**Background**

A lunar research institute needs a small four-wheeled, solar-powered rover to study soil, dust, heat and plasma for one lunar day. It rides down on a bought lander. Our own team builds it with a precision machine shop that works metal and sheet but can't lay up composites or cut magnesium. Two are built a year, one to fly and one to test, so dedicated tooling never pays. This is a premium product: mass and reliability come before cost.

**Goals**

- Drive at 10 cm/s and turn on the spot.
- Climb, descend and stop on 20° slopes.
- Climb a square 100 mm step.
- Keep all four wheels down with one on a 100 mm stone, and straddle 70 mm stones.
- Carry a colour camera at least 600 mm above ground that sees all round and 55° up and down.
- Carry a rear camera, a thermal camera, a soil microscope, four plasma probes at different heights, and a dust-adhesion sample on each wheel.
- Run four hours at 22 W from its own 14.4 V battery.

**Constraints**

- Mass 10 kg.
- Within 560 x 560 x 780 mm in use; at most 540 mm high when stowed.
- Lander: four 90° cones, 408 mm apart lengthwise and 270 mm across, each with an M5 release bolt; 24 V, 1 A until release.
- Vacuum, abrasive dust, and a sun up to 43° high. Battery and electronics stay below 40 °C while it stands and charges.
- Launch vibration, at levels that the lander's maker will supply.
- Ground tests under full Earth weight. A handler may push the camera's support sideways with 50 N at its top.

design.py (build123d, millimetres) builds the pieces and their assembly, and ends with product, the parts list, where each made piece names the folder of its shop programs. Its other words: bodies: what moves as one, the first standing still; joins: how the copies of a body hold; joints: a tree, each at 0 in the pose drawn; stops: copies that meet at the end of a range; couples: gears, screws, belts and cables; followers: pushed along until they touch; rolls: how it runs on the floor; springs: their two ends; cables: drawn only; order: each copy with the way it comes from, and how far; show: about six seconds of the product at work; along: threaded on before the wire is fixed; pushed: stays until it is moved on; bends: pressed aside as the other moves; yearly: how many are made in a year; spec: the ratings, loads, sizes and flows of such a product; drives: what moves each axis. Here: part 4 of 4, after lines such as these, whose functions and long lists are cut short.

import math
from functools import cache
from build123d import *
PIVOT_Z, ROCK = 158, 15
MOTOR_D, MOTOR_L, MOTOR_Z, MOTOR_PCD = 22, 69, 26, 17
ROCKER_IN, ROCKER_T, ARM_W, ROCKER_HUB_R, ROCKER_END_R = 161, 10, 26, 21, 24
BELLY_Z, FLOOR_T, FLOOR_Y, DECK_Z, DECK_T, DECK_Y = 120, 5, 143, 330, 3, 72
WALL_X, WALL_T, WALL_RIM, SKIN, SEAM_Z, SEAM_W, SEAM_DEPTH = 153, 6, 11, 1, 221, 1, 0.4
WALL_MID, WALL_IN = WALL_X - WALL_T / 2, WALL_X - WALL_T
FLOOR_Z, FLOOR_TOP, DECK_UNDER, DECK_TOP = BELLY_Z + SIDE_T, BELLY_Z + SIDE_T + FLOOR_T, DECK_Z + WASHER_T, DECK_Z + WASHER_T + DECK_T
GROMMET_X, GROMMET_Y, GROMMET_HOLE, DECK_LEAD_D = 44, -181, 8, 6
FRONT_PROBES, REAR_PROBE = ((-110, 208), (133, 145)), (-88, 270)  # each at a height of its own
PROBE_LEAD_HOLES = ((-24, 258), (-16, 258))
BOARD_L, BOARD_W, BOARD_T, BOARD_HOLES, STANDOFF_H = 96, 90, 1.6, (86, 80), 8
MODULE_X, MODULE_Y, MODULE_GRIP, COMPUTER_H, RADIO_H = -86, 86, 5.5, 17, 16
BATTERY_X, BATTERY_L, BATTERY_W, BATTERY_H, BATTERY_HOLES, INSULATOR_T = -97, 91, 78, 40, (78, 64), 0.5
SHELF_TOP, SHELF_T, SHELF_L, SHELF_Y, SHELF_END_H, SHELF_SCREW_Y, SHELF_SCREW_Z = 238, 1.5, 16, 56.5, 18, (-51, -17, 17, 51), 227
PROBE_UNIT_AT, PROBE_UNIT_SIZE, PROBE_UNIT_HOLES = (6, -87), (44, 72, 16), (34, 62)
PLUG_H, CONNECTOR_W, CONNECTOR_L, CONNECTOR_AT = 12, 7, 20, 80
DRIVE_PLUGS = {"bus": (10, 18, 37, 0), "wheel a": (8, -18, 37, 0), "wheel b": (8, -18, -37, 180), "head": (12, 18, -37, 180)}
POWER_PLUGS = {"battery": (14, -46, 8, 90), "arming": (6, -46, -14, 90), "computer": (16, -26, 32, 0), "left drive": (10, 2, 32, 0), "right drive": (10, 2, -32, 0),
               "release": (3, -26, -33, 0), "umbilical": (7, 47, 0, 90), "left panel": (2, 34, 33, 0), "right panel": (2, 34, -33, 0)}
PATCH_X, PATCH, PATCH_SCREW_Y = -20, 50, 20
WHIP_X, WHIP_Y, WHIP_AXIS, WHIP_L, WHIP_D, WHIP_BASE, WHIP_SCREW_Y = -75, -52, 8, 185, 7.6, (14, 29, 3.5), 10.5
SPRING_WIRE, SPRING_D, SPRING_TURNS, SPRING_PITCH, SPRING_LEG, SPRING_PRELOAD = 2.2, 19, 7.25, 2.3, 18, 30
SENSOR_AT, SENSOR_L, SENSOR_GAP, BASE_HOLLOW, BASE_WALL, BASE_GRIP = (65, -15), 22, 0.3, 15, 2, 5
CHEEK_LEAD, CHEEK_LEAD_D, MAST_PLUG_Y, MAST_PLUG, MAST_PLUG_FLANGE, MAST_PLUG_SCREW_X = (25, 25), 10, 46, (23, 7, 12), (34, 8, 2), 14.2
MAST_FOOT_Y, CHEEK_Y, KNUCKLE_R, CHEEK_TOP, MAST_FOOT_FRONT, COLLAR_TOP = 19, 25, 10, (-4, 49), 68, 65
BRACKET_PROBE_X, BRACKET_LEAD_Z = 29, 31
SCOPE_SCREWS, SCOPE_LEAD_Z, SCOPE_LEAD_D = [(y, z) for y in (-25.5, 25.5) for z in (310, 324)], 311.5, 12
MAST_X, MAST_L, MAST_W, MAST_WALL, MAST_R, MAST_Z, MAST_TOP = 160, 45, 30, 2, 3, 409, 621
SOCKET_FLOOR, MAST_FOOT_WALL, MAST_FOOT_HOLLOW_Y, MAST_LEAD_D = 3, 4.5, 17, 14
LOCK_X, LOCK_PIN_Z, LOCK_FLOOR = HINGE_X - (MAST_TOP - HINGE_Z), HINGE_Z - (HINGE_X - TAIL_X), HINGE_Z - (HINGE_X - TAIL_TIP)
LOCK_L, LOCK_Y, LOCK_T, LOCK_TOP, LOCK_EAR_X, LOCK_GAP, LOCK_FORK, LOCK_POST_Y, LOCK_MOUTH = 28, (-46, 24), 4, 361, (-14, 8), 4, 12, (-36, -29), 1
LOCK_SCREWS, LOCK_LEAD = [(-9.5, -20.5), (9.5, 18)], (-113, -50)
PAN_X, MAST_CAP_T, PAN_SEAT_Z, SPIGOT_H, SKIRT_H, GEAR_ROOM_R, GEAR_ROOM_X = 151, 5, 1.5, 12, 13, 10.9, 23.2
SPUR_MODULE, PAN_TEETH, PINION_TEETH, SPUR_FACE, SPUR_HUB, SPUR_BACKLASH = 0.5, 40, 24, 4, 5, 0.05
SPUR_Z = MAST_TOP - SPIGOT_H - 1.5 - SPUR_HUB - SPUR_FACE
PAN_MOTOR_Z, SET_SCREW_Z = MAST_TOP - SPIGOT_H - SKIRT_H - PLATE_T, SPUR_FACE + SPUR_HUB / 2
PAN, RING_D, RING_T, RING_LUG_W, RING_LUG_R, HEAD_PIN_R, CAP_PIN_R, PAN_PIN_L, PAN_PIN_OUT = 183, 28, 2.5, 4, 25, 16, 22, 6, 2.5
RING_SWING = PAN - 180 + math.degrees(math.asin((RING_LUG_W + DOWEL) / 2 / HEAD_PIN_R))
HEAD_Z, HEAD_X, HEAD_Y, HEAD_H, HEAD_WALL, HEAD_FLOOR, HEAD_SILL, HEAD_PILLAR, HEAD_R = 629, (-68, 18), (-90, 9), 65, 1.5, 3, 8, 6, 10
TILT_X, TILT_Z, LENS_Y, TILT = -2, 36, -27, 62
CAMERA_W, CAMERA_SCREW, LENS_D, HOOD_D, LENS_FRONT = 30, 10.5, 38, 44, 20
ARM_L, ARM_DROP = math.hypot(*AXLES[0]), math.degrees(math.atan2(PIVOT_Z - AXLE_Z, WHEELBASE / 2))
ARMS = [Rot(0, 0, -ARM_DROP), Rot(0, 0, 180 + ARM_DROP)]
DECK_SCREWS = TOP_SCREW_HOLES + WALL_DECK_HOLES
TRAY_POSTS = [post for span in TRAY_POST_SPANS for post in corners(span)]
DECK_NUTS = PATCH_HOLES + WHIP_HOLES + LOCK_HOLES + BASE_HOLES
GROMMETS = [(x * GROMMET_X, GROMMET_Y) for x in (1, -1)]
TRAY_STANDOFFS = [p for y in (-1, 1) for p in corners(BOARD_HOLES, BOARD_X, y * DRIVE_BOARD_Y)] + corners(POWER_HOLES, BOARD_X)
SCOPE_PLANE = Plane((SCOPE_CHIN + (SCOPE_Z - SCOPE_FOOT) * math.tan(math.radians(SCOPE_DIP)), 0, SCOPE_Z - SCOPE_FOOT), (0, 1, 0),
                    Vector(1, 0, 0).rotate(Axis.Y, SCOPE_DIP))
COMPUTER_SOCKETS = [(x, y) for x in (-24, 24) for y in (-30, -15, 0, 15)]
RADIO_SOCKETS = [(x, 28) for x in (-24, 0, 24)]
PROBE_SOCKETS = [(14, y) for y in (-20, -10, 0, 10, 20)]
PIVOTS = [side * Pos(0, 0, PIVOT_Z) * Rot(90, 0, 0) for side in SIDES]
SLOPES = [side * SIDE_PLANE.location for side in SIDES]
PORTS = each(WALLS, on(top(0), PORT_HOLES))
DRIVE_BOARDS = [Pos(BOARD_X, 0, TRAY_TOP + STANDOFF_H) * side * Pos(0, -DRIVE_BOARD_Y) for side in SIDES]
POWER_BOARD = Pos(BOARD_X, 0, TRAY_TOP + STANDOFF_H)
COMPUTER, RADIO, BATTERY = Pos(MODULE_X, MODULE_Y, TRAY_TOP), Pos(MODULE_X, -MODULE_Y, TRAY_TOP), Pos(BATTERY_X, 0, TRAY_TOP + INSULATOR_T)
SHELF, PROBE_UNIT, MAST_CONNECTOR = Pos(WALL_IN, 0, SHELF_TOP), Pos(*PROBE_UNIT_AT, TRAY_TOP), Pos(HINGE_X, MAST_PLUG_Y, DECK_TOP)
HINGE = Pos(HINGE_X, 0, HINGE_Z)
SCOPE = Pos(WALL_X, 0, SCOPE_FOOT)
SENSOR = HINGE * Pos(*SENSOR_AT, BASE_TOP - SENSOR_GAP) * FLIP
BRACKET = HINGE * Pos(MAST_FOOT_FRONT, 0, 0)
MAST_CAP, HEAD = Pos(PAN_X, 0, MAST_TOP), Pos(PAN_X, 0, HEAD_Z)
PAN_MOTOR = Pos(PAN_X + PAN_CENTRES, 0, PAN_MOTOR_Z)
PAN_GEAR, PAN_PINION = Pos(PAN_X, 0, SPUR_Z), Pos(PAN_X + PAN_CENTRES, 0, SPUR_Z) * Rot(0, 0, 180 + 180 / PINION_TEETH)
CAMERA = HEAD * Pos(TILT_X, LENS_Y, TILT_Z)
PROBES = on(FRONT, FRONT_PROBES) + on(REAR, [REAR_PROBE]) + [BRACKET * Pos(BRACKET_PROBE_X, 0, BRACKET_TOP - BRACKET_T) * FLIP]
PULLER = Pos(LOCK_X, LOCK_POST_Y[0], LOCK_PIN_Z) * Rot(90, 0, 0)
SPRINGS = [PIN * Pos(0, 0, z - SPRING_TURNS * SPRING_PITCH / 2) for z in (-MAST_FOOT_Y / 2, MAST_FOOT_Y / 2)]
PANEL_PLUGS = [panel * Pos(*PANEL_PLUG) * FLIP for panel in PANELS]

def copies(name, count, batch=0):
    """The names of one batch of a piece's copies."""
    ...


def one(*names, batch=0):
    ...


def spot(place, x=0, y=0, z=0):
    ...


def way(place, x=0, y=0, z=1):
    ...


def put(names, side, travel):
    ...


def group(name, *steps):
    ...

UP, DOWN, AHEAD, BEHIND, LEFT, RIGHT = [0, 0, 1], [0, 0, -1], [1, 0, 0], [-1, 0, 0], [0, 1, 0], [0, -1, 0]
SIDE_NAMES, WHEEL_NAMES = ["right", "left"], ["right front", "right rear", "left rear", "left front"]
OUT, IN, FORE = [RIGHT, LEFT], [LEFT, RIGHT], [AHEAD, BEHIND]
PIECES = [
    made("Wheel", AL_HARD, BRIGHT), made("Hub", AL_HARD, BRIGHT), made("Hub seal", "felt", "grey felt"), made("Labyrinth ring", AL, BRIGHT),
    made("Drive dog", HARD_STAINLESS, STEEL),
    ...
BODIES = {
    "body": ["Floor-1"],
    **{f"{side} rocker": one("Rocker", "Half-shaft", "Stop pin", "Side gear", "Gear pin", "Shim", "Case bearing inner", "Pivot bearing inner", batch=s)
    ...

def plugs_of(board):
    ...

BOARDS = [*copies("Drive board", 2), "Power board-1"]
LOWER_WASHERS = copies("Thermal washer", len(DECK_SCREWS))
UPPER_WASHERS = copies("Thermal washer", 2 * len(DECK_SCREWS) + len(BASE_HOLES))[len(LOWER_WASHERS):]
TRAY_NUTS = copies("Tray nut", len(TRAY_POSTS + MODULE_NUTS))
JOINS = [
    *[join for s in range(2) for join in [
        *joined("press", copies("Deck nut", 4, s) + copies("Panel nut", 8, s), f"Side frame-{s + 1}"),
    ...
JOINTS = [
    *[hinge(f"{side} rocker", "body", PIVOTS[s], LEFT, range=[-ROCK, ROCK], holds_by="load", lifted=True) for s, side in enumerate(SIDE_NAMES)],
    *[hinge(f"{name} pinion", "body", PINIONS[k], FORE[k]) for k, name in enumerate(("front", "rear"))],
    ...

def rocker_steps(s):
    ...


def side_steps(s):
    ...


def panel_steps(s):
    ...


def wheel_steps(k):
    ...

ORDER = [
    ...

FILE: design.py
    group("differential", "Differential case-1", put("@gears", UP, 50), put("Cross shaft-1", AHEAD, 75), *[step for s in range(2) for step in (
        put(one("Case bearing inner", "Case bearing outer", batch=s), OUT[s], 10), put(f"Bearing retainer-{s + 1}", OUT[s], 5), put(copies("Retainer screw", 2, s), OUT[s], 10))]),
    put("@differential", UP, 10), put(copies("Case screw", 4), DOWN, 14),

    *[group(board, board, put(plugs_of(board), UP, 5)) for board in BOARDS],
    *[group(f"pipe {s}", f"Heat pipe-{s + 1}", put(f"Pipe saddle-{s + 1}", OUT[s], 65), put(f"Pipe saddle-{s + 3}", FORE[s], 65)) for s in range(2)],
    group("tray", "Equipment tray-1", put(TRAY_NUTS[:len(TRAY_POSTS)], UP, 5), put(TRAY_NUTS[len(TRAY_POSTS):] + copies("Standoff", len(TRAY_STANDOFFS)), DOWN, 12),
          put(copies("Tray post", len(TRAY_POSTS)), DOWN, 5), put("Battery insulator-1", UP, 5), put(one("Battery", "Radio", "Computer", "Probe unit"), UP, 10),
          put([screw for unit in ("Battery", "Radio", "Computer", "Probe unit") for screw in copies(f"{unit} screw", 4)], UP, 48),
          *[put(f"@{board}", UP, 15) for board in BOARDS],
          put(copies("Drive board screw", 8) + copies("Power board screw", 4), UP, 12), *[put(f"@pipe {s}", UP, 45) for s in range(2)], put(copies("Saddle screw", 4), DOWN, 12)),
    put("@tray", UP, 60), put(copies("Tray screw", len(TRAY_POSTS)), DOWN, 20),

    group("microscope", "Microscope housing-1", put("Microscope-1", way(SCOPE_PLANE.location), 25)),
    group("shelf", "Shelf-1", put(copies("Shelf nut", 4), BEHIND, 5)),
    group("front", "Front wall-1", put("@microscope", AHEAD, 10), put(copies("Housing screw", 2) + copies("Long housing screw", 2) + ["Wall grommet-1"], BEHIND, 16),
          put(["Thermal imager-1", "Arming socket-1"] + copies("Plasma probe", 2) + copies("Probe grommet", 2), AHEAD, 45), put(copies("Jam nut", 2), BEHIND, 42),
          put("Front blanket-1", BEHIND, 35), put("@shelf", BEHIND, 35), put(copies("Shelf screw", 4), AHEAD, 14)),
    group("rear", "Rear wall-1", put(["Rear camera-1", "Umbilical socket-1", "Plasma probe-3"], BEHIND, 45), put(copies("Jam nut", 2, 1), AHEAD, 42), put("Rear blanket-1", AHEAD, 40)),
    put("@front", AHEAD, 60), put("@rear", BEHIND, 60), put(copies("Floor screw", 8), DOWN, 14),
    *side_steps(0), *side_steps(1), put(copies("Block screw", 4), DOWN, 16), put(copies("Hold-down foot", 4), DOWN, 10), put(copies("Foot screw", 4) + copies("Short foot screw", 8), DOWN, 26),
    *rocker_steps(0), *rocker_steps(1), put("Differential lid-1", UP, 160), put(copies("Lid screw", 4), UP, 10),

    group("launch lock", "Launch lock-1", put("Pin puller-1", RIGHT, 36)),
    group("deck", "Deck-1", put(copies("Fitting nut", len(DECK_NUTS)) + LOWER_WASHERS, DOWN, 5), put("Deck gasket-1", DOWN, 5), put("Radiator film-1", UP, 5),
          put(["Whip rest-1", "Deck grommet-1", *UPPER_WASHERS], UP, 10), put("@launch lock", UP, 10), put(["Patch antenna-1", "Mast connector-1"], UP, 12),
          put(copies("Lock screw", 2) + copies("Patch screw", 2) + copies("Connector screw", 2), UP, 30)),
    put("@deck", UP, 40), put(copies("Deck screw", len(DECK_SCREWS)) + copies("Radiator screw", 4), UP, 16), put(one("Whip base", "Whip"), UP, 10), put(copies("Whip screw", 2), UP, 12),

    group("mast base", "Mast base-1", *[put(f"Hinge bush-{k + 1}", OUT[k], 10) for k in range(2)], put("Mast sensor-1", UP, 25), put("Sensor nut-1", DOWN, 8)),
    put("@mast base", UP, 20), put(copies("Base screw", 4), UP, 30),
    group("pan motor", "Pan motor plate-1", put("Plate grommet-1", UP, 5), put(one("Pan gearmotor", "Pan motor shaft"), DOWN, 20), put(copies("Stepper screw", 2), UP, 18), put("Pan pinion-1", UP, 15),
          put("Pinion set screw-1", way(PAN_PINION, -1, 0, 0), 8)),
    group("pan drive", "Mast cap-1", put(copies("Pan stop pin", 2), UP, 8), put(one("Pan bearing inner", "Pan bearing outer"), UP, 10),
          put("Pan shaft-1", UP, 35), put("Stop ring-1", UP, 10), put("Bearing spacer-1", DOWN, 30),
          put(one("Pan bearing inner", "Pan bearing outer", batch=1), DOWN, 25), put("Pan gear-1", DOWN, 18), put("Gear set screw-1", BEHIND, 12),
          put("Shaft grommet-1", UP, 8), put("Shaft grommet-2", DOWN, 8), put("@pan motor", DOWN, 20), put(copies("Plate screw", 2), DOWN, 55)),
    group("camera", "Mast camera-1", put("Lens window-1", AHEAD, 5), put("Camera flange-1", RIGHT, 10), put(copies("Camera screw", 2), RIGHT, 18)),
    group("head", "Head-1", put("Pan stop pin-3", DOWN, 8)),
    group("tilt drive", "Tilt post-1", put("Tilt stop pin-1", LEFT, 8), put(one("Tilt gearmotor", "Tilt motor shaft"), RIGHT, 20), put(copies("Stepper screw", 2, 1), LEFT, 20),
          put(one("Tilt bearing inner", "Tilt bearing outer"), LEFT, 15), put("@camera", LEFT, 15), put("Flange set screw-1", BEHIND, 25)),
    group("mast", "Mast foot-1", put("Mast grommet-1", UP, 30), put("Cheek grommet-1", LEFT, 14), put("Mast-1", UP, 25), put(copies("Mast bolt", 2), AHEAD, 60), put(copies("Mast nut", 2), BEHIND, 8), put("Mast cross bolt-1", RIGHT, 50),
          put("Mast nut-3", LEFT, 8), put("Probe bracket-1", AHEAD, 10), put(copies("Bracket screw", 2) + ["Bracket grommet-1"], AHEAD, 10), put("Plasma probe-4", DOWN, 10), put("Probe nut-1", UP, 8),
          put("@pan drive", UP, 80), put("Cap screw-1", RIGHT, 12), put("Cap screw-2", LEFT, 12), put("@head", UP, 10), put(copies("Head screw", 3), UP, 70),
          put("@tilt drive", UP, 70), put(copies("Post screw", 2), DOWN, 12), put("Head roof-1", UP, 10), put(copies("Roof screw", 4), UP, 14)),
    group("springs", "Spring mandrel-1", put("Mast spring-2", RIGHT, 22), put("Mast spring-1", LEFT, 22)),
    put("@springs", UP, 30), put("@mast", UP, 40), put("Hinge pin-1", RIGHT, 80), put("Hinge cross pin-1", BEHIND, 22),
    put(one("Damper", "Damper rotor"), RIGHT, 16), put(copies("Damper screw", 2), RIGHT, 28), put("Latch leaf-1", AHEAD, 8), put(copies("Leaf screw", 2), AHEAD, 10),
    *panel_steps(0), *panel_steps(1), *[step for k in range(4) for step in wheel_steps(k)],
]


# Supply rails
#   Sun rail: the panels, 21 V 1 A each (two strings of nine cells), and the lander's 24 V 1 A, each through a diode. It feeds the charger,
#     the battery's heater (1 A fuse) and the logic rail, so the rover starts and runs on sun or lander with a flat, hot or cold battery.
#   Charger: 16.4 V 1.6 A, from 0 to 45 C only, with a precharge for a flat pack; it holds the panels at 17 V.
#   Battery, 14.4 V 96 Wh: through a 12 A fuse and a shunt, whose monitor gives the computer volts and amps, to the charger (70 uA at rest)
#     and the arming plug. Pulling the plug is the stop: it cuts all drives and the pin puller.
#   Motor rail, 14.4 V 4 A: from the arming plug through a switch that the computer's watchdog holds on; a 4 A fuse to each drive board,
#     which makes its own 5 V for its stepper and the Hall sensors, and a 3 A fuse to the pin puller.
#   Logic rail, 5 V 3 A: from sun rail or arming plug through a 3 A fuse and the converter to the computer, and through it to radio, cameras and sensors.
#   On the lander, two contacts of the umbilical hold the rover safe: SLEEP stops the logic rail, and SAFE holds the motor rail off.
# Drives and sensors
#   Wheel motors, 1 A peak each: a three-phase bridge each on the drive board of their side; phases and Hall lines in one 8-core cable,
#     with a connector in the rocker's arm.
#   Pan and tilt steppers, 0.25 A a phase: a dual bridge on the left and on the right drive board; coils and encoder in one 8-core cable.
#     After a reset each runs to a stop at low current, and counts from there.
#   Pin puller, 1.2 A: it fires only with SAFE open, the motor rail on, and its own switch on. There are no brakes: shorted windings and gear drag hold the rover.
#   Four cameras, the mast sensor and the probe unit: each to its own socket of the computer. Four plasma probes: each to the probe unit.
#   Two coaxial cables feed the antennas; a direct current on the whip's fires its release.
# Heat

def curve(*runs, start, end):
    """A free run of cable. runs: a body's name, then the points that it carries; start and end: the direction there."""
    points = [(run[0], Vector(*p)) for run in runs for p in run[1:]]
    ways = [start, *[((b - a).normalized() + (c - b).normalized()).normalized() for (_, a), (_, b), (_, c) in zip(points, points[1:], points[2:])], end]
    return [(*point, direction) for point, direction in zip(points, ways)]


def laced(d, *points, body="body"):
    """A run that is tied down: straight between these corners, with bends of three and a half diameters' radius."""
    points = [Vector(*p) for p in points]
    ways = [(b - a).normalized() for a, b in zip(points, points[1:])]
    bends = [(body, p + along * sign * 3.5 * d * math.tan(math.radians(before.get_angle(after) / 2)), along)
             for p, before, after in zip(points[1:], ways, ways[1:]) for sign, along in ((-1, before), (1, after))]
    return [(body, points[0], ways[0]), *bends, (body, points[-1], ways[-1])]


def cable(d, *runs, finish="black rubber"):
    return {"d": d, "finish": finish, "through": [[body, [round(v, 2) for v in p], [round(v, 3) for v in w]] for run in runs for body, p, w in run]}


def harness(d, *points, finish="black rubber"):
    return cable(d, laced(d, *points), finish=finish)


def down_to(socket, z):
    """The corner over a socket at that height, and the socket."""
    return [(socket[0], socket[1], z), socket]


def up_from(socket, z):
    return down_to(socket, z)[::-1]


def drive_plug(board, name):
    return spot(DRIVE_BOARDS[board], *DRIVE_PLUGS[name][1:3], BOARD_T + PLUG_H)


def power_plug(name):
    return spot(POWER_BOARD, *POWER_PLUGS[name][1:3], BOARD_T + PLUG_H)


COMPUTER_PLUGS = [spot(COMPUTER, *p, COMPUTER_H + 3) for p in COMPUTER_SOCKETS]
RADIO_PLUGS = [spot(RADIO, *p, RADIO_H + 3) for p in RADIO_SOCKETS]
PROBE_PLUGS = [spot(PROBE_UNIT, *p, PROBE_UNIT_SIZE[2] + 3) for p in PROBE_SOCKETS]
AMBER, RED, TIE_X = "#c9791c plastic", "red rubber", WALL_IN - SHELF_L - 1.5
LANES = {"camera": (-1.3, 1.3), "tilt": (-1.3, -1.3), "pan": (1.3, -1.3), "probe": (1.3, 1.3)}  # of the four leads in the mast's bundle


def wheel_cables(k):
    """The motor's own lead, and the cable from its connector to the drive board. Its slack for the rocker's swing lies in the arm's channel."""
    s, end = k // 2, k % 2
    pivot, arm, x = PIVOTS[s], PIVOTS[s] * ARMS[end], (1, -1)[end]
    grommet = SLOPES[s] * Pos(*GROMMETS[end])
    plug, z = drive_plug(s, ("wheel a", "wheel b")[s ^ end]), (180, 190)[s ^ end]
    rocker, inward = f"{SIDE_NAMES[s]} rocker", way(arm, -1, 0, 0)
    channel = [spot(arm, at, 0, ROCKER_IN + 4) for at in (ARM_L - MOTOR_D / 2, CONNECTOR_AT + CONNECTOR_L, CONNECTOR_AT)]
    return [cable(3.5, curve((rocker, *channel[:2]), start=inward, end=inward), finish=AMBER),
            cable(3.5, curve((rocker, channel[2], spot(arm, 58, -5 * x, ROCKER_IN + 6), spot(arm, 45.5, x, ROCKER_IN + 3)),
                             ("body", spot(pivot, x * 43, 2, 152), spot(grommet, z=2)), start=inward, end=way(grommet, z=-1)),
                  laced(3.5, spot(grommet, z=-2), spot(grommet, z=-13), spot(pivot, x * GROMMET_X, z - PIVOT_Z, 95), *down_to(plug, z)), finish=AMBER)]


def over_the_hinge(lane):
    """Out of the foot's left cheek and round to the connector on the deck. The loop crosses the hinge's axis beside the base,
    so it only swings as the mast folds, keeps its length, and never lies under the foot's sole."""
    (u, v), (x, z), slant = LANES[lane], CHEEK_LEAD, math.sqrt(0.5)
    return [("mast", spot(HINGE, x + u, MAST_FOOT_HOLLOW_Y - 2, z + v), LEFT), ("mast", spot(HINGE, x + u, CHEEK_Y + 4, z + v), LEFT),
            ("mast", spot(HINGE, 14 + (u - v) / 2, MAST_PLUG_Y + (u + v) * slant, 14 - (u - v) / 2), (-slant, 0, -slant)),
            *[("body", spot(MAST_CONNECTOR, (u - v) * slant, (u + v) * slant, MAST_PLUG[2] + rise), DOWN) for rise in (8, 0)]]


def down_the_mast(lane):
    u, v = LANES[lane]
    return [("mast", (PAN_X + u, v, z), DOWN) for z in (MAST_Z + 30, MAST_Z - 5)] + over_the_hinge(lane)


def out_of_the_head(lane):
    """Through the pan shaft; the length of the mast takes the twist."""
    y = LANES[lane][1]
    return [*[("head", (PAN_X, y, z), DOWN) for z in (HEAD_Z + 4, SPUR_Z)], ("mast", (PAN_X, y, PAN_MOTOR_Z - 4), DOWN), *down_the_mast(lane)]


def under_the_deck(x, z):
    """From the mast's connector down to that height."""
    return up_from(spot(MAST_CONNECTOR, x, 0, -DECK_T - 5), z)


def probe_cable(k):
    """Over the outside of the front wall to a hole under the ports."""
    (y, z), (hole_y, hole_z) = FRONT_PROBES[k], PROBE_LEAD_HOLES[k]
    along = Vector(0, hole_y - y, hole_z - z).normalized()
    foot, hole = Vector(WALL_X + 2, y, z), Vector(WALL_X, hole_y, hole_z)
    return cable(1.2, curve(("body", foot + along * 4, hole - along * 24 + Vector(2.5, 0, 0), hole - along * 12 + Vector(3, 0, 0), hole - along * 4 + Vector(4.5, 0, 0), hole), start=along, end=BEHIND),
                 laced(1.2, (WALL_IN - 2, hole_y, hole_z), (TIE_X, hole_y, hole_z), (TIE_X, hole_y, SHELF_TOP - 8), *down_to(PROBE_PLUGS[k + 2], 205 - 6 * k)))


def panel_cable(s):
    plug, socket, y = PANEL_PLUGS[s], power_plug(f"{SIDE_NAMES[s]} panel"), (-1, 1)[s]
    return harness(2.5, spot(plug, z=PLUG_H), spot(plug, z=PLUG_H + 18), (socket[0], 70 * y, 215), *down_to(socket, 190), finish=RED)


TILT_Y, SCOPE_WAY = HEAD_Y[0] + 10, SCOPE_LEAD_Z + 2
CABLES = [
    *[run for k in range(4) for run in wheel_cables(k)],
    cable(2.5, curve(("camera", spot(CAMERA, y=CAMERA_W / 2)), ("head", spot(HEAD, -1, -1, TILT_Z - 11)), start=LEFT, end=DOWN), out_of_the_head("camera"), finish=AMBER),
    cable(2, curve(("head", spot(HEAD, TILT_X - 14, TILT_Y, TILT_Z), spot(HEAD, -32, TILT_Y + 14, 26), spot(HEAD, -32, -18, 16), spot(HEAD, -9, -2, 13)), start=BEHIND, end=AHEAD),
          out_of_the_head("tilt"), finish=AMBER),
    cable(2, [("mast", spot(PAN_MOTOR, z=-47), DOWN)], down_the_mast("pan"), finish=AMBER),
    cable(1.2, curve(("mast", spot(PROBES[3], -4, 0, 2), *[spot(BRACKET, x, 0, BRACKET_LEAD_Z) for x in (8, 2, -6, -28)]), start=BEHIND, end=BEHIND), over_the_hinge("probe")),
    harness(2.5, *under_the_deck(-7.5, 312), (20, 66, 270), *down_to(COMPUTER_PLUGS[6], 225), finish=AMBER),
    harness(2, *under_the_deck(1.5, 224), (109, -100, 200), *down_to(drive_plug(0, "head"), 172), finish=AMBER),
    harness(2, *under_the_deck(-2.5, 226), (73, 100, 200), *down_to(drive_plug(1, "head"), 172), finish=AMBER),
    harness(1.2, *under_the_deck(5.5, 232), *down_to(PROBE_PLUGS[1], 212)),
    harness(2, *[spot(SCOPE * SCOPE_PLANE.location, 4, 0, -z) for z in (21, 25)], (WALL_X + 8, 14, 341), (WALL_X + 12, 16, 318), (WALL_X + 12, 2, SCOPE_WAY),
            (120, 2, SCOPE_WAY), (0, 58, 255), *down_to(COMPUTER_PLUGS[2], 215)),
    harness(1.5, *[spot(SENSOR, z=SENSOR_L + z) for z in (0, 3.1)], (WALL_X + 15, -13, 324), (WALL_X + 11, -2, SCOPE_WAY), (120, -2, SCOPE_WAY), (0, 54, 240), *down_to(COMPUTER_PLUGS[7], 205)),
    probe_cable(0), probe_cable(1),
    harness(1.2, spot(PROBES[2], z=-5.5), spot(PROBES[2], z=-20), (-60, -76, 204), *down_to(PROBE_PLUGS[0], 204)),
    harness(2, *up_from(PROBE_PLUGS[4], 188), (10, 70, 197), *down_to(COMPUTER_PLUGS[3], 197)),

    harness(2.5, spot(PORTS[0], z=-34), spot(PORTS[0], z=-83), *down_to(COMPUTER_PLUGS[4], 235)),
    harness(2.5, spot(PORTS[2], z=-38), spot(PORTS[2], z=-63), *down_to(COMPUTER_PLUGS[1], 210)),
    harness(3.5, spot(PORTS[1], z=-16), spot(PORTS[1], z=-73), *down_to(power_plug("arming"), 215), finish=RED),
    harness(3.5, spot(PORTS[3], z=-18), spot(PORTS[3], z=-53), (-60, -8, 215), *down_to(power_plug("umbilical"), 205)),
    harness(4, *up_from(spot(BATTERY, BATTERY_HOLES[0] / 2, 8, BATTERY_H), 197), *down_to(power_plug("battery"), 197), finish=RED),
    panel_cable(0), panel_cable(1),
    *[harness(3, *up_from(power_plug(f"{side} drive"), 170), *down_to(drive_plug(s, "bus"), 170), finish=RED) for s, side in enumerate(SIDE_NAMES)],
    harness(3.5, *up_from(power_plug("computer"), 190), *down_to(COMPUTER_PLUGS[5], 190)),
    harness(3, *up_from(RADIO_PLUGS[0], 190), *down_to(COMPUTER_PLUGS[0], 190)),
    harness(2.5, *up_from(RADIO_PLUGS[2], 200), *down_to((PATCH_X, 0, DECK_TOP), 290), finish=AMBER),
    harness(2.5, *up_from(RADIO_PLUGS[1], 280), *down_to((WHIP_X, WHIP_Y, DECK_TOP), 310), finish=AMBER),
    harness(2, spot(PULLER, 10, 0, LOCK_POST_Y[0] - LOCK_LEAD[1]), (*LOCK_LEAD, LOCK_PIN_Z), (*LOCK_LEAD, 300), (-50, -62, 225), *down_to(power_plug("release"), 200)),
]

product = {
    "name": "Lunar micro rover",
    "yearly": 2,
    "pieces": {name: piece for kind in PIECES for name, piece in kind.items()},
    "bodies": BODIES,
    "joins": JOINS,
    "joints": JOINTS,
    "stops": [*[{"joint": f"{side} rocker", "at": end, "between": one("Stop pin", "Pivot block", batch=s)} for s, side in enumerate(SIDE_NAMES) for end in (-ROCK, ROCK)],
              {"joint": "mast", "at": 0, "between": ["Mast foot-1", "Mast base-1"]}, {"joint": "mast", "at": -90, "between": ["Mast cap-1", "Launch lock-1"]},
              *[{"joint": joint, "at": sign * end, "between": ["Stop ring-1", f"Pan stop pin-{k + 1}"]}
                for joint, end in (("pan", PAN), ("stop ring", round(RING_SWING, 1))) for k, sign in enumerate((-1, 1))],
              *[{"joint": "tilt", "at": end, "between": ["Camera flange-1", "Tilt stop pin-1"]} for end in (-TILT, TILT)]],
    "followers": [{"joint": "stop ring", "between": ["Stop ring-1", "Pan stop pin-3"], "pushed": True}],
    "couples": [{"follows": "front pinion", "drive": "right rocker", "ratio": 1, "between": ["Differential pinion-1", "Side gear-1"]},
                {"follows": "rear pinion", "drive": "right rocker", "ratio": 1, "between": ["Differential pinion-2", "Side gear-1"]},
                {"follows": "left rocker", "drive": "front pinion", "ratio": -1, "between": ["Side gear-2", "Differential pinion-1"]},
                {"follows": "pan pinion", "drive": "pan", "ratio": -PAN_TEETH / PINION_TEETH, "between": ["Pan pinion-1", "Pan gear-1"]}],
    "bends": [["Latch leaf-1", "Mast foot-1"]],
    "springs": [{"copy": f"Mast spring-{k + 1}", "from": ["body", spot(at, -SPRING_LEG, -SPRING_D / 2)],
                 "to": ["mast", spot(at, SPRING_D / 2, SPRING_LEG, SPRING_TURNS * SPRING_PITCH)]} for k, at in enumerate(SPRINGS)],
    "rolls": {"along": AHEAD, "wheels": [[f"{name} wheel", f"Wheel-{k + 1}"] for k, name in enumerate(WHEEL_NAMES)]},
    # 55 degrees a second at the grousers' mean radius is 10 cm/s
    "drives": [*[{"joint": f"{name} wheel", "by": one("Wheel gearmotor", "Wheel motor shaft", batch=k), "rated": 1.2, "peak": 3, "speed": 55} for k, name in enumerate(WHEEL_NAMES)],
               {"joint": "pan", "by": one("Pan gearmotor", "Pan motor shaft"), "rated": 0.25, "peak": 0.4, "speed": 15},
               {"joint": "tilt", "by": one("Tilt gearmotor", "Tilt motor shaft"), "rated": 0.15, "peak": 0.25, "speed": 15}],
    "cables": CABLES,
    "order": ORDER,
    "show": [{"move": {"pan": 90}, "seconds": 0.5}, {"move": {"mast": -90}, "seconds": 0.8}, {"move": {"mast": 0, "whip": 90}, "seconds": 1},
             {"move": {"roll": 300, "pan": 0, "tilt": 30}, "seconds": 1.5}, {"move": {"pan": -120, "tilt": -40, "right rocker": 10}, "seconds": 1},
             {"move": {"roll": 0, "pan": 0, "tilt": 0, "right rocker": 0, "whip": 0}, "seconds": 1.2}],
    "spec": {"size": [540, 500, 700], "grams": 10000, "volts": 14.4, "watts": 22, "run_hours": 4,
             "loads": [{"joint": "right rocker", "newton_metres": 13}, {"joint": "right front wheel", "newton_metres": 3},
                       {"on": "Mast cap-1", "newtons": 50, "way": RIGHT, "at": spot(MAST_CAP, z=MAST_CAP_T)}]},
}
